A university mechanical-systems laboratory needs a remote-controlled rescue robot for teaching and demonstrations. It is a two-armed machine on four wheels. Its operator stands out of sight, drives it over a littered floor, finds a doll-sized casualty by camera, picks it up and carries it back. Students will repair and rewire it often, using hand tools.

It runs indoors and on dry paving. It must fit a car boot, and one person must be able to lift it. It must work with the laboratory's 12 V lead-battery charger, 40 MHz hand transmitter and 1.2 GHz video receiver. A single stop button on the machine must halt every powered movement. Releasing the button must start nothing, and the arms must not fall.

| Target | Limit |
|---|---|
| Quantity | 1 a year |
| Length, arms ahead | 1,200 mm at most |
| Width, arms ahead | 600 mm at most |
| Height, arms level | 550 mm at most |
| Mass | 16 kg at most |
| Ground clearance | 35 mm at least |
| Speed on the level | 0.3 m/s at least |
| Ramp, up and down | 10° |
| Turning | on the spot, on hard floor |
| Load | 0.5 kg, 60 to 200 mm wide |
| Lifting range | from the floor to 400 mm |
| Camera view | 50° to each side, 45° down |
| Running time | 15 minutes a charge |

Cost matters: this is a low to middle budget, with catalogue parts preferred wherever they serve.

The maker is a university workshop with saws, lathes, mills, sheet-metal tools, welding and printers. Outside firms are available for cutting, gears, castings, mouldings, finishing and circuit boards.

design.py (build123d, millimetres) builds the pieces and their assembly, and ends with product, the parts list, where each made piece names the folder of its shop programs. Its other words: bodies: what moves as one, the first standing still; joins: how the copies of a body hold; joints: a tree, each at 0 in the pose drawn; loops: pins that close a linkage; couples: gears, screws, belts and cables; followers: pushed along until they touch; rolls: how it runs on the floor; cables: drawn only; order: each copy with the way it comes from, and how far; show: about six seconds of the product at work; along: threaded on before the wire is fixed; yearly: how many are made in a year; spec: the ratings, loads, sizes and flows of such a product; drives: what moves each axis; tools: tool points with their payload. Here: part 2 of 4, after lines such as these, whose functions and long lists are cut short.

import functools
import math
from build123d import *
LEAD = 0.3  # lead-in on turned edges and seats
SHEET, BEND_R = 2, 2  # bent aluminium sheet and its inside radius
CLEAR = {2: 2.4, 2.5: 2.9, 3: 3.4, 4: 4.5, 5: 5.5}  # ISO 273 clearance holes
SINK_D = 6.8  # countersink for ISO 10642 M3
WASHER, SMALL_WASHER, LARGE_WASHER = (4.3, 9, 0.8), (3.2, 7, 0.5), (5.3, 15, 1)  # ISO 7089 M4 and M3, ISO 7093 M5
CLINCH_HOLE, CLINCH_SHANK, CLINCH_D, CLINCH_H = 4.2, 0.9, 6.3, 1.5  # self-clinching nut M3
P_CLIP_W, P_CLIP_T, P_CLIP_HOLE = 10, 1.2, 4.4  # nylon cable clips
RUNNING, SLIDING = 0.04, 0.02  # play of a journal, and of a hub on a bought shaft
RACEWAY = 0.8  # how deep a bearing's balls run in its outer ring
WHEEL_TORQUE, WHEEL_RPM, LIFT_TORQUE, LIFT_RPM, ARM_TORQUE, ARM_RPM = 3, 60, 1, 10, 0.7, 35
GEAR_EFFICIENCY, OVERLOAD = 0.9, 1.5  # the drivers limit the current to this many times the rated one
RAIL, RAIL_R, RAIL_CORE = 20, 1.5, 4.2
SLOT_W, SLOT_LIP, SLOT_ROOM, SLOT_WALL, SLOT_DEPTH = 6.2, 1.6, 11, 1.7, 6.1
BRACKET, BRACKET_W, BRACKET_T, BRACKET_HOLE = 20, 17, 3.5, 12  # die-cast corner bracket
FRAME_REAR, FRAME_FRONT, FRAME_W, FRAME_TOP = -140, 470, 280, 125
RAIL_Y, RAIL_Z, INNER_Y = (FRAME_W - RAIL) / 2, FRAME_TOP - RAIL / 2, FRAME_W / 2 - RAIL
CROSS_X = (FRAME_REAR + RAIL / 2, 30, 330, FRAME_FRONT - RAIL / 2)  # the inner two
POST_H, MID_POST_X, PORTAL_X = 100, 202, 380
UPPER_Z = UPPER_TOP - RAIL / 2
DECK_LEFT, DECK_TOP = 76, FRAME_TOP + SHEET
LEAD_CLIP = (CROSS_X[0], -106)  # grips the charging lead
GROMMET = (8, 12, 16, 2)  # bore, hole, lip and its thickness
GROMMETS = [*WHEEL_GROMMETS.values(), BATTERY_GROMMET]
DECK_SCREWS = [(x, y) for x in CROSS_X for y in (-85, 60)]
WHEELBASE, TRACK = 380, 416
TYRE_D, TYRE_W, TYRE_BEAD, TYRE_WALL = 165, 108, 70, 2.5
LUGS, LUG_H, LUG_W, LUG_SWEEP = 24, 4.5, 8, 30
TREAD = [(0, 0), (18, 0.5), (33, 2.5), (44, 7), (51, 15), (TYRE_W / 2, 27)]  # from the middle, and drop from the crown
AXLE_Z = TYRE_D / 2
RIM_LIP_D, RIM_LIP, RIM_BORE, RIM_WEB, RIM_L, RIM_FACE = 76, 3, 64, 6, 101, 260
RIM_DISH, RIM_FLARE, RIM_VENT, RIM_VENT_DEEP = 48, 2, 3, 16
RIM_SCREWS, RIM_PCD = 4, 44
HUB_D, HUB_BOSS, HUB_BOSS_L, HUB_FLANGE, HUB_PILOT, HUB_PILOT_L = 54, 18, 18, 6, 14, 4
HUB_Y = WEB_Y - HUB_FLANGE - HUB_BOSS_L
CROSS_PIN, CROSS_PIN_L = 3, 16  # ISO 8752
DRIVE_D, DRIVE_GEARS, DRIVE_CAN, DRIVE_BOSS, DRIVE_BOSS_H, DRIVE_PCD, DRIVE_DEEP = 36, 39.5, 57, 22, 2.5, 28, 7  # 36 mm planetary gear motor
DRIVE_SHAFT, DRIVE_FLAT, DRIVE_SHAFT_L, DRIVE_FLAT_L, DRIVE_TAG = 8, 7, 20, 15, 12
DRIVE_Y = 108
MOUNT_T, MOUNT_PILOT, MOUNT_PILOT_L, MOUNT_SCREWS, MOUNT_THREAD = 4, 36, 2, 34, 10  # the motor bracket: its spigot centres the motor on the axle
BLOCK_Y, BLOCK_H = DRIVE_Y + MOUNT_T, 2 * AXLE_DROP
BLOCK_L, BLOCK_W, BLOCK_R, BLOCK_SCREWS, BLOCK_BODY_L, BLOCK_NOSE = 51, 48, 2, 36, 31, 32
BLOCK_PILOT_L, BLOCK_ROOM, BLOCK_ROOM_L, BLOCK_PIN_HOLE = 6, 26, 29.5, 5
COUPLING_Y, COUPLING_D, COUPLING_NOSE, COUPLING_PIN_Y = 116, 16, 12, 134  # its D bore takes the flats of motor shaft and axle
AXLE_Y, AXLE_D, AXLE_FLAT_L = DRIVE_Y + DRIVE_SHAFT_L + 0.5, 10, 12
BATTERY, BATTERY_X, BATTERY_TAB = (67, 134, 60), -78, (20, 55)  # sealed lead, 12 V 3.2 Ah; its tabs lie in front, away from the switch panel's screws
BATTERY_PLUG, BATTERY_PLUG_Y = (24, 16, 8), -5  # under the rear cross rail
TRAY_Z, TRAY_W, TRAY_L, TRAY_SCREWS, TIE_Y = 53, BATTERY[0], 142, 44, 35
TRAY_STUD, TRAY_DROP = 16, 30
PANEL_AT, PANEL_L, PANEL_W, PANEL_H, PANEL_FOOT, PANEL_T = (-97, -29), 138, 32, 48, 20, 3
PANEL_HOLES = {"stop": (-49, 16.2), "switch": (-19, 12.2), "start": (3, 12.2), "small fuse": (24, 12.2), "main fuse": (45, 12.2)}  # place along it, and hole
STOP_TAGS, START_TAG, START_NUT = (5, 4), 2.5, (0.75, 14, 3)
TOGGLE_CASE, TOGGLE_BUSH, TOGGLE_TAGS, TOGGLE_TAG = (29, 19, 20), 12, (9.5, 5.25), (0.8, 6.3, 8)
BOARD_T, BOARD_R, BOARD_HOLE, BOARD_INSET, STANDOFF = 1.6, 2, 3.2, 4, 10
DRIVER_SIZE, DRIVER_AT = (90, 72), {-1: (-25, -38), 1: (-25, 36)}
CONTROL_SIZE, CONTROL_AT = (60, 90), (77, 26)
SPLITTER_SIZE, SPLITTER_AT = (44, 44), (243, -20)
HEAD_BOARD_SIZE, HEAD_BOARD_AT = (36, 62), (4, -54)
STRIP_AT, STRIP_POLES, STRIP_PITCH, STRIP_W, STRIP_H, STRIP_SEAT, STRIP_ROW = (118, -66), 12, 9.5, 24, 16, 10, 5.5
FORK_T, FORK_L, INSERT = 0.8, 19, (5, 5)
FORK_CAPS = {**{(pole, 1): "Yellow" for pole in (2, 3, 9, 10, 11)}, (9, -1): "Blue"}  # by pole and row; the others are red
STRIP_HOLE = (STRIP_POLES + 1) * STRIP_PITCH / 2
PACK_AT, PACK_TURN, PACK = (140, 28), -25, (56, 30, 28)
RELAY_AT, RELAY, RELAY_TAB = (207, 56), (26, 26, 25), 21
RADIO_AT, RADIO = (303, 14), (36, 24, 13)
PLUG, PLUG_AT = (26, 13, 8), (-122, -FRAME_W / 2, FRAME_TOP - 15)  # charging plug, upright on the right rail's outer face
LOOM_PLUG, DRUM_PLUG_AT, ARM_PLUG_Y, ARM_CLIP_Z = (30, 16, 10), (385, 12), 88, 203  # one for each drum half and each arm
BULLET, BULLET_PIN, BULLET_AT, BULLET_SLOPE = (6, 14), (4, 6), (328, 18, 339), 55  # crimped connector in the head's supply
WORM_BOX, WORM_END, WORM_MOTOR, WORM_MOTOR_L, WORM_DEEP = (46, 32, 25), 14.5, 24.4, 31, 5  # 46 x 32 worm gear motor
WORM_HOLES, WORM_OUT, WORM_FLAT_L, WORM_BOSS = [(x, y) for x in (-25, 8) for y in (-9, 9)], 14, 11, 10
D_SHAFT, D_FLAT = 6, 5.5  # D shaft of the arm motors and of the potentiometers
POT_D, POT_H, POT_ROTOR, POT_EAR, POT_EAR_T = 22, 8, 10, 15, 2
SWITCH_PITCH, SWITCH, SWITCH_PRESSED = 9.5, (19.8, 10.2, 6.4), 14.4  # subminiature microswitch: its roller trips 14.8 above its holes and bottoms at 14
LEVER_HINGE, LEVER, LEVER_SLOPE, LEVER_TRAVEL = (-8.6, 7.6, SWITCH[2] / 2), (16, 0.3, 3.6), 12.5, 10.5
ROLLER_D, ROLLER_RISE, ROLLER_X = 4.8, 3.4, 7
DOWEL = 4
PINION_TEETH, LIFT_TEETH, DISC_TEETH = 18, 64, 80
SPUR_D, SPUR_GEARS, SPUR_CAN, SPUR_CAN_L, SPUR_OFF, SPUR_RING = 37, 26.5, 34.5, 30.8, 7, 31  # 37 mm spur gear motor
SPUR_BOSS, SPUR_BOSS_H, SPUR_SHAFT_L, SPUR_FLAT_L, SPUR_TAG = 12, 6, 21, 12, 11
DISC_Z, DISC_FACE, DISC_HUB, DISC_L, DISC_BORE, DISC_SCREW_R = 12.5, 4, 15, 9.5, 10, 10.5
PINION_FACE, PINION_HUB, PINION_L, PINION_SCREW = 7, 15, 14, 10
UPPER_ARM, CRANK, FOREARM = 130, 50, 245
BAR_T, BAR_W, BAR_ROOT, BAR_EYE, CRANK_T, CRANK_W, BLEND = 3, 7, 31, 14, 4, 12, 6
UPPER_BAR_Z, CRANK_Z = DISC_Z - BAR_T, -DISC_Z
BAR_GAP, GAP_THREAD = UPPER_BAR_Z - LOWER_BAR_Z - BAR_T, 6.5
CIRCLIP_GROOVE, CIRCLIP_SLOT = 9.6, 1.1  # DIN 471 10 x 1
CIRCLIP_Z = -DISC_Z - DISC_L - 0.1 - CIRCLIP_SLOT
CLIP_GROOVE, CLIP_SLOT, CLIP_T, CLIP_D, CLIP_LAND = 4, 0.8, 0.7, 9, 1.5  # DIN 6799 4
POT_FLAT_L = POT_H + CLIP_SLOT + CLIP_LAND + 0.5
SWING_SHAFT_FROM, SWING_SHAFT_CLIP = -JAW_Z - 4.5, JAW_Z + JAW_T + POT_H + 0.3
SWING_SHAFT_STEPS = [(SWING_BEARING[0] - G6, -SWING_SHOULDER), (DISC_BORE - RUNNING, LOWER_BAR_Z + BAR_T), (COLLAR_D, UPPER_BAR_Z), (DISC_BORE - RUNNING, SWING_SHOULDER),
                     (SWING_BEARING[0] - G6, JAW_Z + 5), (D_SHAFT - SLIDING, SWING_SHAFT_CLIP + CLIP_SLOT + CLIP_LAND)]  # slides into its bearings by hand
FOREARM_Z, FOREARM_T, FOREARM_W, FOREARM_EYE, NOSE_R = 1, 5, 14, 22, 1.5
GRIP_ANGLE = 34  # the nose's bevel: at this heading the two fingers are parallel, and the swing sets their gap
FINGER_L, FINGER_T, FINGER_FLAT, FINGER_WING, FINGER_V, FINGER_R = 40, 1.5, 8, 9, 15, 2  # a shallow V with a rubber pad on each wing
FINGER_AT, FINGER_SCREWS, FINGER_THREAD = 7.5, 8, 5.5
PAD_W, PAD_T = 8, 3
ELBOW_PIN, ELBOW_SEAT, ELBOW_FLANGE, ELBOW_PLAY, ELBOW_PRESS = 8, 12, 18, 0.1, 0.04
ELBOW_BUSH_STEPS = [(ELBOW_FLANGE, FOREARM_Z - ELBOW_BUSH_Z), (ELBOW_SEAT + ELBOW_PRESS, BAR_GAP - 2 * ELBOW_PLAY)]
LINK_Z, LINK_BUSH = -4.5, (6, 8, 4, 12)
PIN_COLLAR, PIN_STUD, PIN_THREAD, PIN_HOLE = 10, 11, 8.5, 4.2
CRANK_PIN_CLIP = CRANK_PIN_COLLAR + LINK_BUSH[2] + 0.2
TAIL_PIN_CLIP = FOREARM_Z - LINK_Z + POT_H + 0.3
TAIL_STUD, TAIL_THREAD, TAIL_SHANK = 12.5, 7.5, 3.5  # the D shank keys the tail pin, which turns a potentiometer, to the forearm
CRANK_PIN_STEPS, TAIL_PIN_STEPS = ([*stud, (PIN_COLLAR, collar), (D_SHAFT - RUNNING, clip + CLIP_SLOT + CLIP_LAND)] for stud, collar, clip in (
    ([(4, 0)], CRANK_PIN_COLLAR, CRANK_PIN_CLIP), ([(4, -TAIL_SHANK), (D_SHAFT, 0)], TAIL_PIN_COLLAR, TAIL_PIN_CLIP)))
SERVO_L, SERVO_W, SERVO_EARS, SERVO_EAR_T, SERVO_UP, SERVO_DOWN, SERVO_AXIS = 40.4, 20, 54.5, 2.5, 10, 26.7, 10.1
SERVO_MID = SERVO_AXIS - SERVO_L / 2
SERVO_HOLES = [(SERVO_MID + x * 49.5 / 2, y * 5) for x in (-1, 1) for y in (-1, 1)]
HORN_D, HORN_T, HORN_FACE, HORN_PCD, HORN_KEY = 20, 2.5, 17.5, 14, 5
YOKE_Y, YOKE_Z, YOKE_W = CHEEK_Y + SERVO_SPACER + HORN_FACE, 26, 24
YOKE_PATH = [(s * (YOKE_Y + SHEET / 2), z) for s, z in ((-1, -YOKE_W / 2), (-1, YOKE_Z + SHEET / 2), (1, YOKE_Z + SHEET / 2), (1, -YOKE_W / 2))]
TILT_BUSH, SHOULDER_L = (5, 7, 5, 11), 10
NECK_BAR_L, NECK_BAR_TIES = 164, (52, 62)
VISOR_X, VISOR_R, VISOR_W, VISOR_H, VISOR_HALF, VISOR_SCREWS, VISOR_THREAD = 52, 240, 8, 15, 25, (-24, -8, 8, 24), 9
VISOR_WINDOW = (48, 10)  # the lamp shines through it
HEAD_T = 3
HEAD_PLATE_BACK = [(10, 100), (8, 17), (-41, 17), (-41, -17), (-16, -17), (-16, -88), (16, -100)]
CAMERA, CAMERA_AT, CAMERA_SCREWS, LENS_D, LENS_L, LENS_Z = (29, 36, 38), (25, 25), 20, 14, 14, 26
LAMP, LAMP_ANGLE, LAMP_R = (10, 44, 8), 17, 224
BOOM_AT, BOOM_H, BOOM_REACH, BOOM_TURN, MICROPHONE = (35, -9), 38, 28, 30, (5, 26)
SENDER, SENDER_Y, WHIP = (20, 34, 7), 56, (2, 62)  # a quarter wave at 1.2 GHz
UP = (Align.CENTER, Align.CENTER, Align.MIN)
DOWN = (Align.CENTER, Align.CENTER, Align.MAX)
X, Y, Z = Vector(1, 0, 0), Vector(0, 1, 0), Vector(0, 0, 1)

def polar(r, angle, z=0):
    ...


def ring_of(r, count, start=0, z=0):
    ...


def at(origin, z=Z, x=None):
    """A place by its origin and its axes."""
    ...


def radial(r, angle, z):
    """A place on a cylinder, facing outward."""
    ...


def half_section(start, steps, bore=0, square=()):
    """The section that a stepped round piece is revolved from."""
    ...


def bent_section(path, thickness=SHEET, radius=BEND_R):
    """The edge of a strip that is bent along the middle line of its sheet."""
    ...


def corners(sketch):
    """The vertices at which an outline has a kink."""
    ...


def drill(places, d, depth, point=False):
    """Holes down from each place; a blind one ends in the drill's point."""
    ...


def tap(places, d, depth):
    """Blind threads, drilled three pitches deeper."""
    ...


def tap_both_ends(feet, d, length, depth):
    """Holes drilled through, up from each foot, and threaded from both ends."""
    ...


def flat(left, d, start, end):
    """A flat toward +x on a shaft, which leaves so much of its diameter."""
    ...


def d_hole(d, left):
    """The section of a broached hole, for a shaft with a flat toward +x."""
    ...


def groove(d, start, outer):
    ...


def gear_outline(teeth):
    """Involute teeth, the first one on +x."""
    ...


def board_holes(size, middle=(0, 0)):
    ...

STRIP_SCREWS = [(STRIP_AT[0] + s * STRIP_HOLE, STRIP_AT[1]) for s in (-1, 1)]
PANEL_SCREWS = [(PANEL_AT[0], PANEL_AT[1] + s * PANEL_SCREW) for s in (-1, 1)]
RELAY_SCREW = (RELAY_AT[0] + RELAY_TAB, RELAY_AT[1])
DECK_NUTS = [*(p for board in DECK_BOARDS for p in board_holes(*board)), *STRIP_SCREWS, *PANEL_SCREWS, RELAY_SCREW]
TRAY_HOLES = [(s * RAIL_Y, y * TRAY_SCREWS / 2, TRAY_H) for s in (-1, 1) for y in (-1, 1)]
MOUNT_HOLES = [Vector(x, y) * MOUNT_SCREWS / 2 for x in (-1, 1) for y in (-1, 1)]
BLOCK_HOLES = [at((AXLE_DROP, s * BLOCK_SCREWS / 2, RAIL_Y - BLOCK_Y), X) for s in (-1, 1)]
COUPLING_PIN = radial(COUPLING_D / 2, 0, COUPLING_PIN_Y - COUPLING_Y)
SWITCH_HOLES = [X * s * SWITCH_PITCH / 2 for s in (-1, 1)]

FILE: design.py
def make_disc():
    with BuildPart() as disc:
        revolve(half_section(0, [(DISC_HUB, DISC_L)]), Axis.Z)
        extrude(gear_outline(DISC_TEETH), DISC_FACE, dir=Z)
        drill([Z * DISC_L], DISC_BORE, DISC_L)
        chamfer(disc.edges().filter_by(GeomType.CIRCLE).filter_by(lambda e: abs(e.radius - DISC_BORE / 2) < 1e-6 and e.is_closed), LEAD)
        drill(ring_of(DISC_SCREW_R, 3, 0, DISC_FACE), CLEAR[3], DISC_FACE)
    return disc.part


def make_pinion():
    with BuildPart() as pinion:
        revolve(half_section(0, [(PINION_HUB, PINION_L)]), Axis.Z)
        extrude(gear_outline(PINION_TEETH), PINION_FACE, dir=Z)
        drill([Z * PINION_L], D_SHAFT + SLIDING, PINION_L)
        chamfer(pinion.edges().filter_by(GeomType.CIRCLE).filter_by(lambda e: e.radius < D_SHAFT and e.is_closed), LEAD)
        drill([radial(PINION_HUB / 2, 0, PINION_SCREW)], 3, PINION_HUB / 2)
    return pinion.part


def make_swing_shaft():
    end = SWING_SHAFT_STEPS[-1][1]
    with BuildPart() as shaft:
        revolve(half_section(SWING_SHAFT_FROM, SWING_SHAFT_STEPS), Axis.Z)
        extrude(groove(CIRCLIP_GROOVE, CIRCLIP_Z, DISC_BORE), CIRCLIP_SLOT, mode=Mode.SUBTRACT)
        extrude(groove(CLIP_GROOVE, SWING_SHAFT_CLIP, D_SHAFT), CLIP_SLOT, mode=Mode.SUBTRACT)
        flat(D_FLAT - SLIDING, D_SHAFT - SLIDING, end - POT_FLAT_L, end)
        tap_both_ends(ring_of(DISC_SCREW_R, 3, 0, UPPER_BAR_Z - BAR_GAP), 3, BAR_GAP, GAP_THREAD)
    return shaft.part


def lever_outline(length, width, eyes):
    """A strip along +x with round eyes at (place, diameter), blended into it."""
    with BuildSketch() as outline:
        Rectangle(length, width, align=(Align.MIN, Align.CENTER))
        for x, d in eyes:
            with Locations((x, 0)):
                Circle(d / 2)
        fillet(corners(outline.sketch), BLEND)
    return outline.sketch


def make_arm_bar():
    with BuildPart() as bar:
        extrude(lever_outline(UPPER_ARM, BAR_W, [(0, BAR_ROOT), (UPPER_ARM, BAR_EYE)]), BAR_T, dir=Z)
        drill([Z * BAR_T], DISC_BORE, BAR_T)
        drill([(UPPER_ARM, 0, BAR_T)], PIN_HOLE, BAR_T)
        with Locations(*[at(p, -Z) for p in ring_of(DISC_SCREW_R, 3)]):
            CounterSinkHole(CLEAR[3] / 2, SINK_D / 2, BAR_T, 90)
    return bar.part


def make_crank():
    with BuildPart() as crank:
        extrude(lever_outline(CRANK, CRANK_W, [(0, BAR_ROOT), (CRANK, BAR_EYE + 2)]), CRANK_T, dir=Z)
        drill([Z * CRANK_T], DISC_BORE + 0.3, CRANK_T)
        drill([(CRANK, 0, CRANK_T)], PIN_HOLE, CRANK_T)
        drill(ring_of(DISC_SCREW_R, 3, 0, CRANK_T), 3, CRANK_T)
    return crank.part


def make_link():
    with BuildPart() as link:
        extrude(lever_outline(UPPER_ARM, BAR_W, [(0, BAR_EYE), (UPPER_ARM, BAR_EYE)]), BAR_T, dir=Z)
        drill([(x, 0, BAR_T) for x in (0, UPPER_ARM)], LINK_BUSH[1], BAR_T)
        drill([(UPPER_ARM - POT_EAR, 0, BAR_T)], 3, BAR_T)
    return link.part


HEEL = Vector(FOREARM - FOREARM_W / math.tan(math.radians(GRIP_ANGLE)), FOREARM_W / 2)  # where the bevel begins
FINGER_SEAT = at(HEEL + polar(FINGER_AT, -GRIP_ANGLE, FOREARM_T / 2), polar(1, 90 - GRIP_ANGLE), Z)
FINGER_HOLES = [Y * s * FINGER_SCREWS / 2 for s in (-1, 1)]
FINGER_PATH = [(s * p.X, p.Y + FINGER_T / 2) for s in (-1, 1) for p in (X * FINGER_FLAT / 2 + polar(FINGER_WING, FINGER_V), X * FINGER_FLAT / 2)[::-s]]
PAD_SEATS = [Rot(0, 0, turn) * Pos(FINGER_FLAT / 2, 0, FINGER_T / 2) * Rot(0, -FINGER_V, 0) * Pos(FINGER_WING - PAD_W / 2, 0, FINGER_T / 2) for turn in (0, 180)]


def make_forearm():
    """The right one; turned over, it is the left."""
    with BuildPart() as forearm:
        with BuildSketch() as plan:
            SlotCenterPoint(((FOREARM - CRANK) / 2, 0), (-CRANK, 0), FOREARM_W)
            Circle(FOREARM_EYE / 2)
            fillet(corners(plan.sketch), BLEND)
            with Locations(Pos(HEEL) * Rot(0, 0, -GRIP_ANGLE)):
                Rectangle(2 * FINGER_L, 2 * FOREARM_W, align=(Align.CENTER, Align.MIN), mode=Mode.SUBTRACT)
            fillet(corners(plan.sketch), NOSE_R)
        extrude(amount=FOREARM_T)
        drill([Z * FOREARM_T], ELBOW_SEAT, FOREARM_T)
        extrude(d_hole(D_SHAFT, D_FLAT).moved(Pos(-CRANK, 0)), FOREARM_T, mode=Mode.SUBTRACT)
        tap([FINGER_SEAT * Pos(p) for p in FINGER_HOLES], 2.5, FINGER_THREAD)
    return forearm.part


def make_finger():
    with BuildPart() as finger:
        extrude(bent_section(FINGER_PATH, FINGER_T, FINGER_T), FINGER_L / 2, both=True)
        fillet(finger.edges().filter_by(lambda e: abs(e.length - FINGER_T) < 1e-4 and abs(e.center().X) > FINGER_FLAT), FINGER_R)
        drill([p + Z * FINGER_T for p in FINGER_HOLES], CLEAR[2.5], FINGER_T)
    return finger.part


def make_pad():
    with BuildPart() as pad:
        with BuildSketch():
            RectangleRounded(PAD_W, FINGER_L, FINGER_R)
        extrude(amount=PAD_T)
    return pad.part


def make_elbow_bush():
    with BuildPart() as bush:
        revolve(half_section(0, ELBOW_BUSH_STEPS, ELBOW_PIN), Axis.Z)
    return bush.part


def make_elbow_pin():
    with BuildPart() as pin:
        revolve(half_section(0, [(ELBOW_PIN - RUNNING, BAR_GAP)]), Axis.Z)
        tap_both_ends([Z * 0], 4, BAR_GAP, GAP_THREAD)
    return pin.part


def make_crank_pin():
    with BuildPart() as pin:
        revolve(half_section(-PIN_STUD, CRANK_PIN_STEPS), Axis.Z)
        extrude(groove(CLIP_GROOVE, CRANK_PIN_CLIP, D_SHAFT), CLIP_SLOT, mode=Mode.SUBTRACT)
    return pin.part


def make_tail_pin():
    end = TAIL_PIN_STEPS[-1][1]
    with BuildPart() as pin:
        revolve(half_section(-TAIL_STUD, TAIL_PIN_STEPS), Axis.Z)
        flat(D_FLAT, D_SHAFT, -TAIL_SHANK, 0)
        extrude(groove(CLIP_GROOVE, TAIL_PIN_CLIP, D_SHAFT), CLIP_SLOT, mode=Mode.SUBTRACT)
        flat(D_FLAT - RUNNING, D_SHAFT - RUNNING, end - POT_FLAT_L, end)
    return pin.part


# ---- Head ----

HORN_HOLES = ring_of(HORN_PCD / 2, 4, 45)
YOKE_FACES = [at((-YOKE_Y - SHEET, 0, 0), -X), at(Z * (YOKE_Z + SHEET))]  # the two that meet a servo's horn
YOKE_PIVOT = at((YOKE_Y + SHEET, 0, 0), X)


def make_tilt_yoke():
    with BuildPart() as yoke:
        extrude(bent_section(YOKE_PATH), YOKE_W / 2, both=True)
        with BuildSketch(Plane.YZ):
            Circle(YOKE_W / 2)
            Rectangle(YOKE_W, 2 * YOKE_Z, align=(Align.CENTER, Align.MIN))
        extrude(amount=2 * YOKE_Y, both=True, mode=Mode.INTERSECT)
        drill(YOKE_FACES, HORN_KEY, SHEET)
        drill([face * Pos(p) for face in YOKE_FACES for p in HORN_HOLES], CLEAR[3], SHEET)
        drill([YOKE_PIVOT], TILT_BUSH[1], SHEET)
    return yoke.part


def make_neck_bar():
    with BuildPart() as bar:
        with BuildSketch():
            RectangleRounded(YOKE_W, NECK_BAR_L, 2)
            Circle(HORN_KEY / 2, mode=Mode.SUBTRACT)
            with Locations(*HORN_HOLES, *[(-6, -y) for y in NECK_BAR_TIES]):
                Circle(CLEAR[3] / 2, mode=Mode.SUBTRACT)
        extrude(amount=SHEET)
    return bar.part


VISOR_CENTRE = X * (VISOR_X - VISOR_R)
VISOR_OPENING = Pos(VISOR_CENTRE) * Rot(0, 0, LAMP_ANGLE) * Pos(VISOR_R - VISOR_W / 2, 0)
VISOR_HOLES = [VISOR_CENTRE + polar(VISOR_R - VISOR_W / 2, a) for a in VISOR_SCREWS]
CAMERA_HOLES = [(CAMERA_AT[0], CAMERA_AT[1] + s * CAMERA_SCREWS / 2) for s in (-1, 1)]
HEAD_THREADS = [*SERVO_HOLES, *board_holes(HEAD_BOARD_SIZE, HEAD_BOARD_AT), BOOM_AT]


def make_head_plate():
    front = [VISOR_CENTRE + polar(VISOR_R, a) for a in (-VISOR_HALF, 0, VISOR_HALF)]
    with BuildPart() as plate:
        with BuildSketch() as plan:
            with BuildLine():
                ThreePointArc(*front)
                Polyline(front[-1], *HEAD_PLATE_BACK, front[0])
            make_face()
            fillet(corners(plan.sketch), 4)
            with Locations((SERVO_MID, 0)):
                Rectangle(SERVO_L + 0.5, SERVO_W + 0.5, mode=Mode.SUBTRACT)
            with Locations(*VISOR_HOLES, *CAMERA_HOLES):
                Circle(CLEAR[3] / 2, mode=Mode.SUBTRACT)
            with Locations(*HEAD_THREADS):
                Circle(3 / 2, mode=Mode.SUBTRACT)
        extrude(amount=HEAD_T)
    return plate.part


def make_visor():
    with BuildPart() as visor:
        with BuildSketch():
            with BuildLine(mode=Mode.PRIVATE) as middle:
                CenterArc(VISOR_CENTRE, VISOR_R - VISOR_W / 2, -VISOR_HALF, 2 * VISOR_HALF)
            SlotArc(middle.edges()[0], VISOR_W)
        extrude(amount=VISOR_H)
        with Locations(VISOR_OPENING):
            Box(2 * VISOR_W, *VISOR_WINDOW, align=UP, mode=Mode.SUBTRACT)
        tap([at(p, -Z) for p in VISOR_HOLES], 3, VISOR_THREAD)
    return visor.part



HEADS = {"ISO4762": {2: (3.8, 2, 1.5), 3: (5.5, 3, 2.5), 4: (7, 4, 3)}, "ISO7380": {2.5: (4.7, 1.4, 1.5), 3: (5.7, 1.65, 2), 4: (7.6, 2.2, 2.5), 5: (9.5, 2.75, 3)},
         "ISO7045": {3: (5.6, 2.4, 2)}, "ISO10642": {3: (6.72, 1.86, 2)}, "ISO4026": {3: (3, 0, 1.5), 4: (4, 0, 2)}}  # head diameter, head height, key


def make_screw(standard, d, length):
    head, high, key = HEADS[standard][d]
    tip = [(0, -length), (0.38 * d, -length), (d / 2, 0.12 * d - length)]
    crown = {"ISO4762": [(d / 2, 0), (head / 2, 0), (head / 2, 0.9 * high), (0.45 * head, high), (0, high)],
             "ISO7380": [(d / 2, 0), (head / 2, 0), (head / 2, 0.15 * high), (0.42 * head, 0.55 * high), (0.25 * head, high), (0, high)],
             "ISO7045": [(d / 2, 0), (head / 2, 0), (head / 2, 0.45 * high), (0.29 * head, high), (0, high)],
             "ISO10642": [(d / 2, -high), (head / 2, 0), (0, 0)], "ISO4026": [(d / 2, 0), (0, 0)]}[standard]
    with BuildPart() as screw:
        with BuildSketch(Plane.XZ):
            Polygon(*tip, *crown, align=None)
        revolve(axis=Axis.Z)
        with BuildSketch(Plane.XY.offset(crown[-1][1])):
            if standard == "ISO7045":
                with PolarLocations(0, 2, angular_range=180):
                    Rectangle(1.4 * key, 0.35 * key)
            else:
                RegularPolygon(key / 2, 6, major_radius=False)
        extrude(amount=-0.4 * d, mode=Mode.SUBTRACT)
    return screw.part


def make_nut(flats, high, d):
    with BuildPart() as nut:
        with BuildSketch():
            RegularPolygon(flats / 2, 6, major_radius=False)
            Circle(d / 2, mode=Mode.SUBTRACT)
        extrude(amount=high)
    return nut.part


def make_lock_nut():
    """ISO 10511 M4, with its nylon insert on top."""
    with BuildPart() as nut:
        add(make_nut(7, 3.2, 4))
        Cylinder(6.6 / 2, 5, align=UP)
        Hole(4 / 2)
    return nut.part


def make_knurled_nut():
    """DIN 466 M4."""
    with BuildPart() as nut:
        revolve(half_section(0, [(8, 5.2), (16, 9.2)], square=[8]), Axis.Z)
        Hole(4 / 2)
    return nut.part


def make_clinch_nut():
    with BuildPart() as nut:
        Cylinder(CLINCH_D / 2, CLINCH_H, align=UP)
        Cylinder(CLINCH_HOLE / 2, CLINCH_SHANK, align=DOWN)
        Hole(3 / 2)
    return nut.part


def make_cable_clip(d, reach):
    """Drawn closed, about its screw; the leads run along y."""
    with BuildPart() as clip:
        with BuildSketch(Plane.XZ):
            with Locations((-reach, 0)):
                Rectangle(reach + P_CLIP_W / 2, 2 * P_CLIP_T, align=Align.MIN)
            with Locations((-reach, d / 2 + P_CLIP_T)):
                Circle(d / 2 + P_CLIP_T)
                Circle(d / 2, mode=Mode.SUBTRACT)
        extrude(amount=P_CLIP_W / 2, both=True)
        fillet(clip.edges().filter_by(Axis.Z).group_by(Axis.X)[-1], 0.4 * P_CLIP_W)
        drill([Z * 2 * P_CLIP_T], P_CLIP_HOLE, 2 * P_CLIP_T)
    return clip.part


def make_ring(bore, outside, high):
    with BuildPart() as ring:
        Cylinder(outside / 2, high, align=UP)
        drill([Z * high], bore, high)
    return ring.part


def make_dowel(length):
    with BuildPart() as dowel:
        revolve(half_section(0, [(DOWEL, length)]), Axis.Z)
    return dowel.part


def make_spring_pin():
    with BuildPart() as pin:
        revolve(half_section(-CROSS_PIN_L, [(CROSS_PIN, 0)]), Axis.Z)
        drill([(0, 0, 0)], 0.6 * CROSS_PIN, CROSS_PIN_L)
        Box(0.36, CROSS_PIN, CROSS_PIN_L, align=(Align.CENTER, Align.MAX, Align.MAX), mode=Mode.SUBTRACT)
    return pin.part


def make_e_clip(bore, outside, thick):
    with BuildPart() as clip:
        with BuildSketch():
            Circle(outside / 2)
            Circle(bore / 2, mode=Mode.SUBTRACT)
            Rectangle(outside, 0.84 * bore, align=(Align.MAX, Align.CENTER), mode=Mode.SUBTRACT)
        extrude(amount=thick)
    return clip.part


def make_circlip():
    inner = CIRCLIP_GROOVE / 2
    with BuildPart() as clip:
        with BuildSketch():
            with Locations((0, 0.36)):
                Circle(inner + 1.44)
            with Locations((-2.7, -5), (2.7, -5)):
                RectangleRounded(3, 5, 0.5)
            Circle(inner, mode=Mode.SUBTRACT)
            Rectangle(2.4, 2 * inner, align=(Align.CENTER, Align.MAX), mode=Mode.SUBTRACT)
            with Locations((-2.7, -6), (2.7, -6)):
                Circle(0.75, mode=Mode.SUBTRACT)
        extrude(amount=1)
    return clip.part


def make_slot_nut():
    """Its shoulders bear under the slot's lips at z = 0; the slot runs along x."""
    with BuildPart() as nut:
        Box(5.8, 10, 3.1, align=DOWN)
        chamfer(nut.edges().filter_by(Axis.X).group_by(Axis.Z)[0], 1)
        Box(5.8, 5.8, 1.3, align=UP)
        Hole(4 / 2)
    return nut.part


BRACKET_SEATS = [at((BRACKET_HOLE, 0, BRACKET_T)), at((BRACKET_T, 0, BRACKET_HOLE), X)]


def make_corner_bracket():
    with BuildPart() as bracket:
        with BuildSketch(Plane.XZ):
            Polygon((0, 0), (BRACKET, 0), (BRACKET, BRACKET_T), (BRACKET_T, BRACKET), (0, BRACKET), align=None)
        extrude(amount=BRACKET_W / 2, both=True)
        with Locations((BRACKET_T, 0, BRACKET_T)):
            Box(BRACKET, BRACKET_W - 4, BRACKET, align=(Align.MIN, Align.CENTER, Align.MIN), mode=Mode.SUBTRACT)
        drill(BRACKET_SEATS, CLEAR[4], BRACKET_T)
    return bracket.part


def make_end_cap():
    with BuildPart() as cap:
        with BuildSketch():
            RectangleRounded(RAIL, RAIL, RAIL_R)
        extrude(amount=2)
        Cylinder(RAIL_CORE / 2 + 0.04, 5, align=DOWN)
    return cap.part


def make_standoff():
    with BuildPart() as standoff:
        with BuildSketch():
            RegularPolygon(5.5 / 2, 6, major_radius=False)
        extrude(amount=STANDOFF)
        Cylinder(3 / 2, 6, align=DOWN)
        drill([Z * STANDOFF], 3, 6)
    return standoff.part


def make_shoulder_screw():
    with BuildPart() as screw:
        revolve(half_section(-8, [(4, -2), (3, 0), (TILT_BUSH[0] - SLIDING, SHOULDER_L), (9, SHOULDER_L + 4)]), Axis.Z)
        with BuildSketch(Plane.XY.offset(SHOULDER_L + 4)):
            RegularPolygon(2.5 / 2, 6, major_radius=False)
        extrude(amount=-2, mode=Mode.SUBTRACT)
    return screw.part


def make_bush(bore, outside, length, flange):
    with BuildPart() as bush:
        revolve(half_section(1 - length, [(outside, 0), (flange, 1)], bore, square=[flange]), Axis.Z)
    return bush.part


def race(bore, outside):
    return bore + 0.3 * (outside - bore)


def make_inner_ring(bore, outside, width, flange, thick):
    with BuildPart() as ring:
        land, bead = race(bore, outside), race(bore, outside) + 2 * RACEWAY
        revolve(half_section(thick - width, [(land, thick - 2 * width / 3), (bead, thick - width / 3), (land, thick)], bore, square=[bead]), Axis.Z)
    return ring.part


def make_outer_ring(bore, outside, width, flange, thick):
    """The flange seats on z = 0; the shields lie a little below the faces."""
    with BuildPart() as ring:
        revolve(half_section(thick - width, [(outside, 0), (flange, thick)], square=[flange]), Axis.Z)
        Hole(race(bore, outside) / 2 + 0.05)
        with Locations(Z * (thick - width / 2)):
            Cylinder(race(bore, outside) / 2 + RACEWAY + 0.05, width / 3 + 0.04, mode=Mode.SUBTRACT)
        drill([at(Z * thick), at(Z * (thick - width), -Z)], 0.85 * outside, 0.3)
    return ring.part


def make_tyre():
    """A hollow carcass with two staggered rows of slanting lugs. The foam insert that it is sold with is not drawn"""
    crown, seat = TYRE_D / 2, TYRE_BEAD / 2
    bead = RIM_FACE - RIM_LIP - TRACK / 2
    tread = [Vector(crown - drop, across) for across, drop in TREAD]
    outward = [X, *((b - a).cross(Z).normalized() for a, b in zip(tread, tread[2:])), Y]
    heights = [LUG_H] * (len(tread) - 2) + [0.7 * LUG_H, 0.2 * LUG_H]
    carcass = [p - n * h for p, n, h in zip(tread, outward, heights)]
    skin = [*carcass, Vector(seat + 9, bead + 2.5), Vector(RIM_LIP_D / 2 + 0.5, bead)]
    lining = [*(p - n * TYRE_WALL for p, n in zip(carcass, outward)), Vector(seat + 10, bead - 0.5), Vector(RIM_LIP_D / 2 + 1, bead - 6)]
    both = lambda points: [Vector(p.X, -p.Y) for p in points[:0:-1]] + points

    def lug(side):
        sections = []
        for p, n, (across, _) in zip(carcass, outward, TREAD):
            k = len(sections)
            trail = Rot(0, 0, -LUG_SWEEP * (across / TREAD[-1][0]) ** 0.9 - 2 * max(k - 3, 0) + (90 / LUGS) * side)
            foot, top = (Vector(q.X, 0, side * (q.Y - 1.5 * (k == 0))) for q in (p - n * 1.2, p + n * (heights[k] - 0.07)))
            sections.append(Face(Wire.make_polygon([(trail * Pos(q + Y * w)).position for q, w in ((foot, -0.7 * LUG_W), (foot, 0.7 * LUG_W), (top, 0.4 * LUG_W), (top, -0.4 * LUG_W))])))
        with BuildPart() as bar:
            loft(sections, ruled=True)
        return bar.part

    lugs = [lug(-1), lug(1)]
    with BuildPart() as tyre:
        with BuildSketch(Plane.XZ):
            with BuildLine():
                Spline(*both(skin))
                Spline(*both(lining))
                for s in (-1, 1):
                    Polyline((skin[-1].X, s * bead), (seat, s * bead), (seat, s * lining[-1].Y), (lining[-1].X, s * lining[-1].Y))
            make_face()
        revolve(axis=Axis.Z)
        with PolarLocations(0, LUGS):
            add(lugs)
    return tyre.part


def make_wheel_motor():
    end = -DRIVE_GEARS - DRIVE_CAN
    with BuildPart() as motor:
        revolve(half_section(end - 2, [(11.5, end), (DRIVE_D - 0.8, -DRIVE_GEARS), (DRIVE_D, 0), (DRIVE_BOSS, DRIVE_BOSS_H)]), Axis.Z)
        drill(ring_of(DRIVE_PCD / 2, 4, 45), 3, DRIVE_DEEP)
        drill([Z * DRIVE_BOSS_H], DRIVE_SHAFT + 0.1, DRIVE_DEEP + DRIVE_BOSS_H)
        with Locations((0, -DRIVE_TAG, end), (0, DRIVE_TAG, end)):
            Box(3.2, 0.5, 6, align=DOWN)
    return motor.part


def make_motor_shaft(d, left, start, end, flat_length):
    with BuildPart() as shaft:
        revolve(half_section(start, [(d, end)]), Axis.Z)
        flat(left, d, end - flat_length, end)
    return shaft.part


def make_lift_motor():
    back = WORM_END - WORM_BOX[0]
    with BuildPart() as motor:
        with Locations((WORM_END - WORM_BOX[0] / 2, 0)):
            Box(*WORM_BOX, align=DOWN)
        fillet(motor.edges().filter_by(Axis.Z), 3)
        Cylinder(WORM_BOSS / 2, 0.8, align=UP)
        with Locations(at((back, 0, -WORM_BOX[2] / 2), -X)):
            Cylinder(WORM_MOTOR / 2, WORM_MOTOR_L, align=UP)
            Cylinder(WORM_MOTOR / 5, WORM_MOTOR_L + 2.4, align=UP)
            with Locations((-8, 0, WORM_MOTOR_L), (8, 0, WORM_MOTOR_L)):
                Box(0.5, 2.8, 8, align=UP)
        drill([Z], D_SHAFT + 0.1, WORM_BOX[2] - 2)
        drill(WORM_HOLES, 3, WORM_DEEP)
    return motor.part


def make_arm_motor():
    end = -SPUR_GEARS - SPUR_CAN_L
    with BuildPart() as motor:
        with Locations((0, -SPUR_OFF, 0)):
            Cylinder(SPUR_D / 2, SPUR_GEARS, align=DOWN)
            Cylinder(SPUR_CAN / 2, -end, align=DOWN)
        fillet(motor.edges().group_by(Axis.Z)[0], 2)
        with Locations((0, -SPUR_OFF, end)):
            Cylinder(5, 2.5, align=DOWN)
            with Locations((-SPUR_TAG, 0), (SPUR_TAG, 0)):
                Box(0.5, 3, 6, align=DOWN)
        Cylinder(SPUR_BOSS / 2, SPUR_BOSS_H, align=UP)
        drill([Z * SPUR_BOSS_H], D_SHAFT + 0.06, 2 * SPUR_BOSS_H)
        drill([p - Y * SPUR_OFF for p in ring_of(SPUR_RING / 2, 6, 30)], 3, 3)
    return motor.part


def make_pot():
    """It lies on z = 0, its ear toward +x and its three lugs toward +y."""
    with BuildPart() as pot:
        Cylinder(POT_D / 2, POT_H, align=UP)
        chamfer(pot.edges().group_by(Axis.Z)[-1], 0.8)
        with BuildSketch():
            SlotCenterPoint((POT_EAR / 2, 0), (POT_EAR, 0), 6)
        extrude(amount=POT_EAR_T)
        with Locations(*[(x, POT_D / 2 - 1, POT_H - 2) for x in (-2.5, 0, 2.5)]):
            Box(1.2, 4, 0.5, align=(Align.CENTER, Align.MIN, Align.CENTER))
        drill([Z * POT_H], POT_ROTOR + 0.1, POT_H)
        drill([(POT_EAR, 0, POT_EAR_T)], CLEAR[3], POT_EAR_T)
    return pot.part


def make_pot_rotor():
    with BuildPart() as rotor:
        with BuildSketch(Plane.XY.offset(0.5)):
            Circle(POT_ROTOR / 2)
            Circle(D_SHAFT / 2, mode=Mode.SUBTRACT)
            with Locations((D_FLAT - D_SHAFT / 2, 0)):
                Rectangle(1, D_SHAFT - 2, align=(Align.MIN, Align.CENTER))
        extrude(amount=POT_H - 0.5)
    return rotor.part


def make_limit_switch():
    with BuildPart() as switch:
        with Locations((0, 2.2)):
            Box(*SWITCH, align=UP)
        with Locations(*[(x, -6, SWITCH[2] / 2) for x in (-8, 0.8, 8)]):
            Box(0.5, 6.4, 3.2)
        with Locations(LEVER_HINGE):
            Cylinder(0.65, LEVER[2] + 0.2, mode=Mode.SUBTRACT)
        drill([p + Z * SWITCH[2] for p in SWITCH_HOLES], 2.35, SWITCH[2])
    return switch.part


def make_switch_lever():
    with BuildPart() as lever:
        with Locations(Pos(LEVER_HINGE) * Rot(0, 0, LEVER_SLOPE)):
            Cylinder(0.6, LEVER[2])
            Box(*LEVER, align=(Align.MIN, Align.CENTER, Align.CENTER))
            with Locations((LEVER[0], 0)):
                Box(2, ROLLER_RISE + 0.9, LEVER[2], align=(Align.CENTER, Align.MIN, Align.CENTER))
            with Locations((LEVER[0], ROLLER_RISE)):
                Cylinder(ROLLER_D / 2, LEVER[2] - 0.6)
    return lever.part


def make_grommet():
    bore, hole, lip, thick = GROMMET
    with BuildPart() as grommet:
        revolve(half_section(-thick, [(lip, 0), (hole, SHEET), (lip, SHEET + thick)], bore), Axis.Z)
    return grommet.part


def make_servo():
    with BuildPart() as case:
        with Locations((SERVO_MID, 0, SERVO_UP)):
            Box(SERVO_L, SERVO_W, SERVO_UP + SERVO_DOWN, align=DOWN)
        with Locations((SERVO_MID, 0)):
            Box(SERVO_EARS, SERVO_W, SERVO_EAR_T, align=UP)
        fillet(case.edges().filter_by(Axis.Z).filter_by(lambda e: abs(e.center().Y) > SERVO_W / 2 - 0.1), 1)
        with Locations((0, 0, SERVO_UP)):
            Cylinder(6.5, 1.6, align=UP)
            with Locations((-8, 0)):
                Cylinder(5, 1.6, align=UP)
        drill([Z * (SERVO_UP + 1.6)], 6, 4)
        drill([(x, y, SERVO_EAR_T) for x, y in SERVO_HOLES], 4.4, SERVO_EAR_T)
    return case.part


def make_servo_horn():
    """The output shaft with its round horn screwed on."""
    with BuildPart() as horn:
        revolve(half_section(SERVO_UP - 2.3, [(5.9, SERVO_UP + 2.1), (9, HORN_FACE - HORN_T), (HORN_D, HORN_FACE)]), Axis.Z)
        drill([p + Z * HORN_FACE for p in HORN_HOLES], 3, HORN_T)
    return horn.part


def make_case(size, radius):
    """A closed plastic case that stands on z = 0."""
    with BuildPart() as case:
        Box(*size, align=UP)
        fillet(case.edges().filter_by(Axis.X), radius)
    return case.part


def make_video_sender():
    with BuildPart() as sender:
        add(make_case(SENDER, 1))
        with Locations(at((0, SENDER[1] / 2, SENDER[2] / 2), Y)):
            Cylinder(WHIP[0] / 2, WHIP[1], align=UP)
    return sender.part


def make_bullet(pin):
    """One half of a crimped in-line connector; the halves meet on z = 0."""
    d, length = BULLET
    with BuildPart() as bullet:
        revolve(half_section(0, [(d, length / 2), (d - 1.5, length)]), Axis.Z)
        Cylinder(BULLET_PIN[0] / 2, BULLET_PIN[1], align=DOWN if pin else UP, mode=Mode.ADD if pin else Mode.SUBTRACT)
    return bullet.part


def make_camera():
    with BuildPart() as camera:
        Box(*CAMERA, align=UP)
        fillet(camera.edges().filter_by(Axis.X), 3)
        with Locations(at((CAMERA[0] / 2, 0, LENS_Z), X)):
            Cylinder(LENS_D / 2, LENS_L, align=UP)
        drill([at((CAMERA[0] / 2 + LENS_L, 0, LENS_Z), X)], LENS_D - 4, 1.5)
        drill([at((0, s * CAMERA_SCREWS / 2, 0), -Z) for s in (-1, 1)], 3, 6)
    return camera.part


BOOM_TIP = at((BOOM_REACH, 0, BOOM_H), polar(1, BOOM_TURN), Z)

def make_microphone():
    with BuildPart() as boom:
        with BuildLine():
            FilletPolyline((0, 0, 0), (0, 0, BOOM_H), (BOOM_REACH + 1, 0, BOOM_H), radius=6)
        with BuildSketch():
            Circle(1)
        sweep()
        with Locations(BOOM_TIP * Pos(0, 0, -3)):
            Cylinder(MICROPHONE[0] / 2, MICROPHONE[1], align=UP)
        with BuildSketch():
            RegularPolygon(5.5 / 2, 6, major_radius=False)
        extrude(amount=5)
        Cylinder(3 / 2, 4, align=DOWN)
    return boom.part


def make_battery():
    with BuildPart() as battery:
        Box(*BATTERY, align=UP)
        fillet(battery.edges().filter_by(Axis.Z), 3)
        with Locations(*[(BATTERY_TAB[0], s * BATTERY_TAB[1], BATTERY[2]) for s in (-1, 1)]):
            Box(4.8, 0.8, 6, align=UP)
    return battery.part


def make_battery_tie():
    wide, high, thick = TRAY_W, BATTERY[2] + SHEET, 1.2
    with BuildPart() as tie:
        with BuildSketch(Plane.XZ):
            with Locations((0, high / 2)):
                RectangleRounded(wide + 2 * thick, high + 2 * thick, thick)
                Rectangle(wide, high, mode=Mode.SUBTRACT)
        extrude(amount=4.8 / 2, both=True)
        with Locations((-wide / 2 - 2.8, 0, high / 2)):
            Box(5.6, 7.9, 8)
    return tie.part


STRIP_XS = [(k - (STRIP_POLES - 1) / 2) * STRIP_PITCH for k in range(STRIP_POLES)]


def make_terminal_strip():
    with BuildPart() as strip:
        Box(2 * STRIP_HOLE + STRIP_PITCH, STRIP_W, STRIP_SEAT - 1, align=UP)
        with GridLocations(STRIP_PITCH, 0, STRIP_POLES + 1, 1):
            Box(1.5, STRIP_W, STRIP_H, align=UP)
        drill([(s * STRIP_HOLE, 0, STRIP_H) for s in (-1, 1)], CLEAR[3], STRIP_H)
        drill([(x, s * STRIP_ROW, STRIP_SEAT) for x in STRIP_XS for s in (-1, 1)], INSERT[0], INSERT[1] + 2)
    return strip.part


def make_terminal():
    """One pole of the strip: a plate on two tapped inserts."""
    with BuildPart() as pole:
        Box(7.5, STRIP_W - 3, 1, align=DOWN)
        with Locations((0, -STRIP_ROW), (0, STRIP_ROW)):
            Cylinder(INSERT[0] / 2, INSERT[1], align=DOWN)
            Hole(3 / 2)
    return pole.part


def make_fork_terminal():
    with BuildPart() as fork:
        with Locations((0, 2.5)):
            Box(6.4, 11, FORK_T, align=UP)
        with Locations((0, -2)):
            Box(3.1, 7.1, FORK_T, align=UP, mode=Mode.SUBTRACT)
        with Locations(at((0, FORK_L, 2.3), Y)):
            Cylinder(2.5, 12, align=DOWN)
    return fork.part


RELAY_PINS = {"30": (8, 0), "87": (-8, 0), "86": (0, 8), "85": (0, -8)}


def make_relay():
    with BuildPart() as relay:
        Box(*RELAY, align=UP)
        fillet(relay.edges().filter_by(Axis.Z), 2)
        with BuildSketch():
            SlotCenterPoint((RELAY_TAB / 2, 0), (RELAY_TAB, 0), 12)
        extrude(amount=2)
        drill([(RELAY_TAB, 0, 2)], CLEAR[3], 2)
        with Locations(*[(x, y, RELAY[2]) for x, y in RELAY_PINS.values()]):
            Box(0.8, 6.3, 8, align=UP)
    return relay.part


def make_stop_button():
    with BuildPart() as button:
        revolve(half_section(-28, [(15, -9.5), (16, 0), (20, 5), (13, 13)]), Axis.Z)
        with Locations(*[(x * STOP_TAGS[0], y * STOP_TAGS[1], -28) for x in (-1, 1) for y in (-1, 1)]):
            Box(0.5, 2.8, 6, align=DOWN)
    return button.part


def make_start_button():
    with BuildPart() as button:
        revolve(half_section(-18, [(10, -12), (12, 0), (14, 1.5), (9, 2)]), Axis.Z)
        with Locations((-START_TAG, 0, -18), (START_TAG, 0, -18)):
            Box(0.5, 2.2, 5, align=DOWN)
    return button.part


def make_stop_head():
    with BuildPart() as head:
        with Locations((0, 0, 13)):
            Cylinder(15, 14, align=UP)
        fillet(head.edges().group_by(Axis.Z)[-1], 7)
    return head.part


def make_main_switch():
    with BuildPart() as switch:
        Box(*TOGGLE_CASE, align=DOWN)
        Cylinder(12 / 2, TOGGLE_BUSH, align=UP)
        with Locations(Pos(0, 0, 8) * Rot(0, -8, 0)):  # the lever throws 13 degrees and is flicked over as its hole and nut pass it
            Cone(2, 3, 19, align=UP)
            with Locations((0, 0, 19)):
                Sphere(3)
        with Locations(*[(x * TOGGLE_TAGS[0], y * TOGGLE_TAGS[1], -TOGGLE_CASE[2]) for x in (-1, 0, 1) for y in (-1, 1)]):
            Box(*TOGGLE_TAG, align=DOWN)
    return switch.part


def make_fuse_holder():
    with BuildPart() as holder:
        revolve(half_section(-30, [(10, -11), (12, 0), (15, 3), (12, 11)]), Axis.Z)
        with Locations((-3, 0, -30), (3, 0, -30)):
            Box(0.8, 4.8, 5, align=DOWN)
    return holder.part


# ---- Where each copy stands, what it moves with, and the step that brings it ----

SIDES = {-1: "right", 1: "left"}
OVER = Rot(180, 0, 0)  # turns a piece over
# Plastic bushes are sold oversize for an H7 seat, and the spring pin for its hole; they are drawn at the size they are pressed to
PLACES, BODIES, JOINS, ORDER, PROFILES = {}, {"frame": []}, [], [], []
JOINTS, LOOPS, COUPLES, FOLLOWERS, DRIVES, WHEELS, TOOLS = ([] for _ in range(7))


def xyz(vector):
    return [round(v, 4) + 0.0 for v in Vector(vector)]


def spot(place, *point):
    return (place * Pos(*point)).position


def way(place, direction=Z):
    return spot(place, direction) - place.position


def put(piece, place, body="frame"):
    PLACES.setdefault(piece, []).append(place)
    BODIES.setdefault(body, []).append(f"{piece}-{len(PLACES[piece])}")
    return BODIES[body][-1]


def bring(steps, copies, direction=Z, travel=40):
    steps.append({"put": list(copies), "from": xyz(direction), "travel": travel} if steps else {"put": list(copies)})
    return copies


def fit(steps, piece, places, body="frame", direction=None, travel=None):
    """Copies that come along their own z, unless a direction is given."""
    places = [p if isinstance(p, Location) else Pos(p) for p in (places if isinstance(places, list) else [places])]
    travel = travel or (int(piece.split("x")[-1]) + 4 if " screw M" in piece else 40)
    copies, batches = [put(piece, p, body) for p in places], {}
    for copy, place in zip(copies, places):
        batches.setdefault(tuple(xyz(direction or way(place))), []).append(copy)
    for heading, batch in batches.items():
        bring(steps, batch, heading, travel)
    return copies


def bring_group(steps, name, group, direction=Z, travel=60):
    ORDER.append({"group": name, "steps": group})
    bring(steps, ["@" + name], direction, travel)


def join(how, host, *copies):
    JOINS.extend([copy, host, how] for copy in copies)


def fit_profile(piece, place, length, direction):
    """A rail goes in with the slot nuts that have been slid into it."""
    copy, nuts = put(piece, place), []
    PROFILES.append((place, length, nuts))
    bring_group(ORDER, copy.lower(), [{"put": [copy]}, {"put": nuts, "from": xyz(way(place)), "travel": length + 10}], direction, 40)
    return copy


def bolt(piece, seats, grip):
    """Screws into the slot nuts of the rails under them."""
    for seat in seats:
        under = spot(seat, 0, 0, -grip - SLOT_LIP)
        for place, length, nuts in PROFILES:
            x, y, z = spot(place.inverse(), under)
            if max(abs(x), abs(y)) < RAIL / 2 and 0 < z < length:
                nuts.append(put("Slot nut", at(under, way(seat), way(place))))
    return fit(ORDER, piece, seats, travel=grip + 25)


def brace(places):
    fit(ORDER, "Corner bracket", places)
    bolt("Cap screw M4x8", [place * seat for place in places for seat in BRACKET_SEATS], BRACKET_T)


def fit_bearing(steps, size, place, seat, fixed, turning):
    rings = put(f"{size} outer ring", place, fixed), put(f"{size} inner ring", place, turning)
    bring(steps, rings, way(place))
    join("press", seat, rings[0])
    return rings[1]


def fit_motor(steps, kind, place, shaft, fixed, turning, direction):
    return bring(steps, [put(f"{kind} motor", place, fixed), put(f"{kind} motor shaft", shaft, turning)], direction)


def fit_pot(steps, place, shaft, fixed, turning, screw="Cap screw M3x6"):
    """Its rotor lies as the flat of the shaft that it reads."""
    rotor = at(place.position, way(place), way(shaft, X))
    bring(steps, [put("Potentiometer", place, fixed), put("Potentiometer rotor", rotor, turning)], way(place), 20)
    fit(steps, screw, place * Pos(POT_EAR, 0, POT_EAR_T), fixed)
    return place


def fit_board(steps, piece, size, place, body="frame"):
    fit(steps, "Standoff", [place * Pos(*p) for p in board_holes(size)], body, travel=10)
    top = place * Pos(0, 0, STANDOFF + BOARD_T)
    fit(steps, piece, place * Pos(0, 0, STANDOFF), body)
    fit(steps, "Button screw M3x6", [top * Pos(*p) for p in board_holes(size)], body)
    return top


def hinge(name, on, moves, place, axis, limits=None, **more):
    JOINTS.append({"name": name, "type": "hinge", "on": on, "moves": moves, "at": xyz(place.position), "axis": xyz(axis), **({"range": limits} if limits else {}), **more})


def drive(joint, by, rated, peak, speed, **more):
    DRIVES.append({"joint": joint, "by": list(by), "rated": round(rated, 1), "peak": round(peak, 1), "speed": round(speed), **more})


def meshed(wheel_turn, wheel_teeth, toward, near):
    """The turn of a pinion, close to 'near', at which it meshes with a wheel that it faces from the angle 'toward'."""
    turn, pitch = toward + 180 + (toward - wheel_turn) * wheel_teeth / PINION_TEETH + 180 / PINION_TEETH, 360 / PINION_TEETH
    return turn + pitch * round((near - turn) / pitch)


def lay_frame():
    fit_profile("Side rail", at((FRAME_REAR, -RAIL_Y, RAIL_Z), X), FRAME_FRONT - FRAME_REAR, Y)
    for x in CROSS_X:
        fit_profile("Cross rail", at((x, -INNER_Y, RAIL_Z), Y), 2 * INNER_Y, Y)
    fit_profile("Side rail", at((FRAME_REAR, RAIL_Y, RAIL_Z), X), FRAME_FRONT - FRAME_REAR, Y)
    brace([at((x + k * RAIL / 2, s * INNER_Y, RAIL_Z), -Y * s, X * k) for x, k in zip(CROSS_X, (1, 1, -1, -1)) for s in SIDES])


def lay_wheel_drive(s, end, x):
    name, axle = f"{SIDES[s]} {end} wheel", at((x, 0, AXLE_Z), Y * s, -Z)
    on, out = lambda y: axle * Pos(0, 0, y), Y * s
    unit, mount = [], []
    seat, = fit(unit, "Bearing block", on(BLOCK_Y))
    rings = [fit_bearing(unit, "Wheel bearing", p, seat, "frame", name) for p in (on(BLOCK_Y + BLOCK_ROOM_L) * OVER, on(BLOCK_Y + BLOCK_L))]
    join("press", *fit(unit, "Axle", on(AXLE_Y), name, travel=50), *rings)
    join("press", *fit(unit, "Coupling", on(COUPLING_Y), name, -out), *fit(unit, "Spring pin", on(COUPLING_Y) * COUPLING_PIN, name))
    fit(mount, "Motor bracket", on(DRIVE_Y))
    motor = fit_motor(mount, "Wheel", on(DRIVE_Y), on(DRIVE_Y), "frame", name, -out)
    fit(mount, "Cap screw M3x12", [on(BLOCK_Y + MOUNT_PILOT_L) * Pos(p) for p in ring_of(DRIVE_PCD / 2, 4, 45)])
    bring_group(unit, f"{name} motor", mount, -out, 30)
    fit(unit, "Cap screw M4x12", [on(DRIVE_Y) * Pos(p) * OVER for p in MOUNT_HOLES])
    fit(unit, "Hub", on(HUB_Y), name)
    fit(unit, "Spring pin", on(HUB_Y) * radial(CROSS_PIN_L / 2, 0, HUB_BOSS_L / 2), name)
    join("press", BODIES[name][-2], BODIES[name][-1])
    bring_group(ORDER, f"{name} drive", unit, -Z)
    fit(ORDER, "Washer M4", [on(BLOCK_Y) * p for p in BLOCK_HOLES], travel=10)
    bolt("Cap screw M4x50", [on(BLOCK_Y) * p * Pos(0, 0, WASHER[2]) for p in BLOCK_HOLES], WASHER[2] + BLOCK_H)
    hinge(name, "frame", name, on(TRACK / 2), Y)
    drive(name, motor, WHEEL_TORQUE, OVERLOAD * WHEEL_TORQUE, 6 * WHEEL_RPM)


def lay_wheel(s, end, x):
    name, axle, wheel = f"{SIDES[s]} {end} wheel", at((x, 0, AXLE_Z), Y * s, -Z), []
    rim, = fit(wheel, "Rim", axle * Pos(0, 0, RIM_FACE - RIM_L), name)
    tyre, = fit(wheel, "Tyre", at((x, s * TRACK / 2, AXLE_Z), Y, Z), name, -Y * s, 120)
    join("glue", rim, tyre)
    bring_group(ORDER, name, wheel, Y * s, 120)
    seats = [axle * Pos(p) for p in ring_of(RIM_PCD / 2, RIM_SCREWS, 45, RIM_FACE - RIM_DISH)]
    fit(ORDER, "Washer M3", seats, name, travel=RIM_DISH + 5)
    fit(ORDER, "Button screw M3x12", [seat * Pos(0, 0, SMALL_WASHER[2]) for seat in seats], name, travel=RIM_DISH + 15)
    WHEELS.append([name, tyre])


DECK = Pos(0, 0, DECK_TOP)
TRAY = Pos(BATTERY_X, 0, TRAY_Z) * Rot(0, 0, 90)
PANEL = DECK * Pos(*PANEL_AT, PANEL_H) * Rot(0, 0, 90)
STOP, TOGGLE, START, SMALL_FUSE, FUSE = (PANEL * Pos(x, 0) for x, _ in PANEL_HOLES.values())
MAIN_SWITCH = TOGGLE * Pos(0, 0, -PANEL_T) * Rot(0, 0, 90)  # its lever swings fore and aft
BATTERY_PLACE, STRIP, RELAY_PLACE = Pos(BATTERY_X, 0, TRAY_Z + SHEET), DECK * Pos(*STRIP_AT), DECK * Pos(*RELAY_AT)
PACK_PLACE, RADIO_PLACE = DECK * Pos(*PACK_AT) * Rot(0, 0, PACK_TURN), DECK * Pos(*RADIO_AT)
PLUG_PLACE = at(PLUG_AT, -Y, -Z)
BULLET_PLACE = Pos(BULLET_AT) * Rot(0, 90 - BULLET_SLOPE, 0)
BATTERY_PLUG_PLACE = at((CROSS_X[0], BATTERY_PLUG_Y, FRAME_TOP - RAIL), -Z, Y)
DRUM_PLUGS = {s: DECK * Pos(DRUM_PLUG_AT[0], s * DRUM_PLUG_AT[1]) for s in SIDES}
ARM_PLUGS = {s: at((PORTAL_X + RAIL / 2, s * ARM_PLUG_Y, UPPER_Z), X, Y * s) for s in SIDES}
FORKS = {(pole, row): STRIP * Pos(x, row * STRIP_ROW, STRIP_SEAT) * Rot(0, 0, 90 * (1 - row)) for pole, x in enumerate(STRIP_XS) for row in SIDES}
BOARDS, POTS, LIMITS, MOTORS, CLIPS = {}, {}, {}, {}, {"lead": DECK * Pos(*LEAD_CLIP) * Rot(0, 0, 180)}


def lay_battery():
    join("glue", "Cross rail-1", *fit(ORDER, "Battery plug", BATTERY_PLUG_PLACE))
    seats, stand_out = [TRAY * at(p, -Z) for p in TRAY_HOLES], TRAY_STUD - SLOT_DEPTH
    bolt(f"Set screw M4x{TRAY_STUD}", [seat * Pos(0, 0, stand_out) for seat in seats], stand_out)  # studs, jammed against the slot's floor
    tray = []
    base, = fit(tray, "Battery tray", TRAY)
    battery, = fit(tray, "Battery", BATTERY_PLACE, travel=70)
    ties = [put("Battery tie", Pos(BATTERY_X, s * TIE_Y, TRAY_Z)) for s in SIDES]
    tray.append({"put": ties, "in_place": "tied"})
    join("tie", base, *ties)
    join("tie", battery, *ties)
    ORDER.extend([{"group": "battery", "steps": tray}, {"put": ["@battery"], "path": [[0, 0, -TRAY_DROP], [-2 * TRAY_W, 0, 0]]}])
    fit(ORDER, "Knurled nut M4", [seat * Pos(0, 0, SHEET) for seat in seats], travel=15)


def lay_deck():
    sheet = []
    deck, = fit(sheet, "Deck", Pos(0, 0, FRAME_TOP))
    join("press", deck, *fit(sheet, "Clinch nut", [Pos(*p, FRAME_TOP) * OVER for p in DECK_NUTS], travel=10))
    join("snap", deck, *fit(sheet, "Grommet", [Pos(*p, FRAME_TOP) for p in GROMMETS], travel=6))
    bring_group(ORDER, "deck", sheet, Z, 40)
    bolt("Button screw M4x6", [DECK * Pos(*p) for p in DECK_SCREWS], SHEET)
    fit(ORDER, "Cable clip", CLIPS["lead"])
    bolt("Button screw M4x10", [CLIPS["lead"] * Pos(0, 0, 2 * P_CLIP_T)], SHEET + 2 * P_CLIP_T)
    for s in SIDES:
        BOARDS[s] = fit_board(ORDER, "Driver board", DRIVER_SIZE, DECK * Pos(*DRIVER_AT[s]))
    BOARDS["control"] = fit_board(ORDER, "Control board", CONTROL_SIZE, DECK * Pos(*CONTROL_AT))
    BOARDS["splitter"] = fit_board(ORDER, "Splitter board", SPLITTER_SIZE, DECK * Pos(*SPLITTER_AT))
    strip = []
    join("press", *fit(strip, "Terminal strip", STRIP), *fit(strip, "Terminal", [STRIP * Pos(x, 0, STRIP_SEAT) for x in STRIP_XS]))
    bring_group(ORDER, "terminal strip", strip)
    fit(ORDER, "Cap screw M3x14", [DECK * Pos(*p, STRIP_SEAT - 1) for p in STRIP_SCREWS])
    for colour in ("Red", "Yellow", "Blue"):
        fit(ORDER, f"{colour} fork terminal", [place for key, place in FORKS.items() if FORK_CAPS.get(key, "Red") == colour])
    fit(ORDER, "Pan screw M3x5", [place * Pos(0, 0, FORK_T) for place in FORKS.values()], travel=15)
    fit(ORDER, "Relay", RELAY_PLACE)
    fit(ORDER, "Cap screw M3x6", DECK * Pos(*RELAY_SCREW, 2))
    join("glue", deck, *fit(ORDER, "Logic pack", PACK_PLACE), *fit(ORDER, "Receiver", RADIO_PLACE))  # self-adhesive hook-and-loop tape, so that both come off
    join("glue", deck, *fit(ORDER, "Loom plug", list(DRUM_PLUGS.values())))
    panel, under = [], Pos(0, 0, -PANEL_T) * OVER
    fit(panel, "Switch panel", PANEL)
    bring(panel, [put("Stop button", STOP), put("Stop button head", STOP)])
    fit(panel, "Panel nut M16", STOP * under, travel=35)
    fit(panel, "Main switch", MAIN_SWITCH, direction=-Z, travel=35)
    fit(panel, "Panel nut M12", TOGGLE, travel=35)
    fit(panel, "Start button", START)
    fit(panel, "Start button nut", START * under, travel=35)
    for piece, place in (("Main fuse", FUSE), ("Small fuse", SMALL_FUSE)):
        fit(panel, piece, place)
        fit(panel, "Panel nut M12", place * under, travel=35)
    bring_group(ORDER, "switch panel", panel)
    fit(ORDER, "Cap screw M3x8", [DECK * Pos(*p, PANEL_T) for p in PANEL_SCREWS])
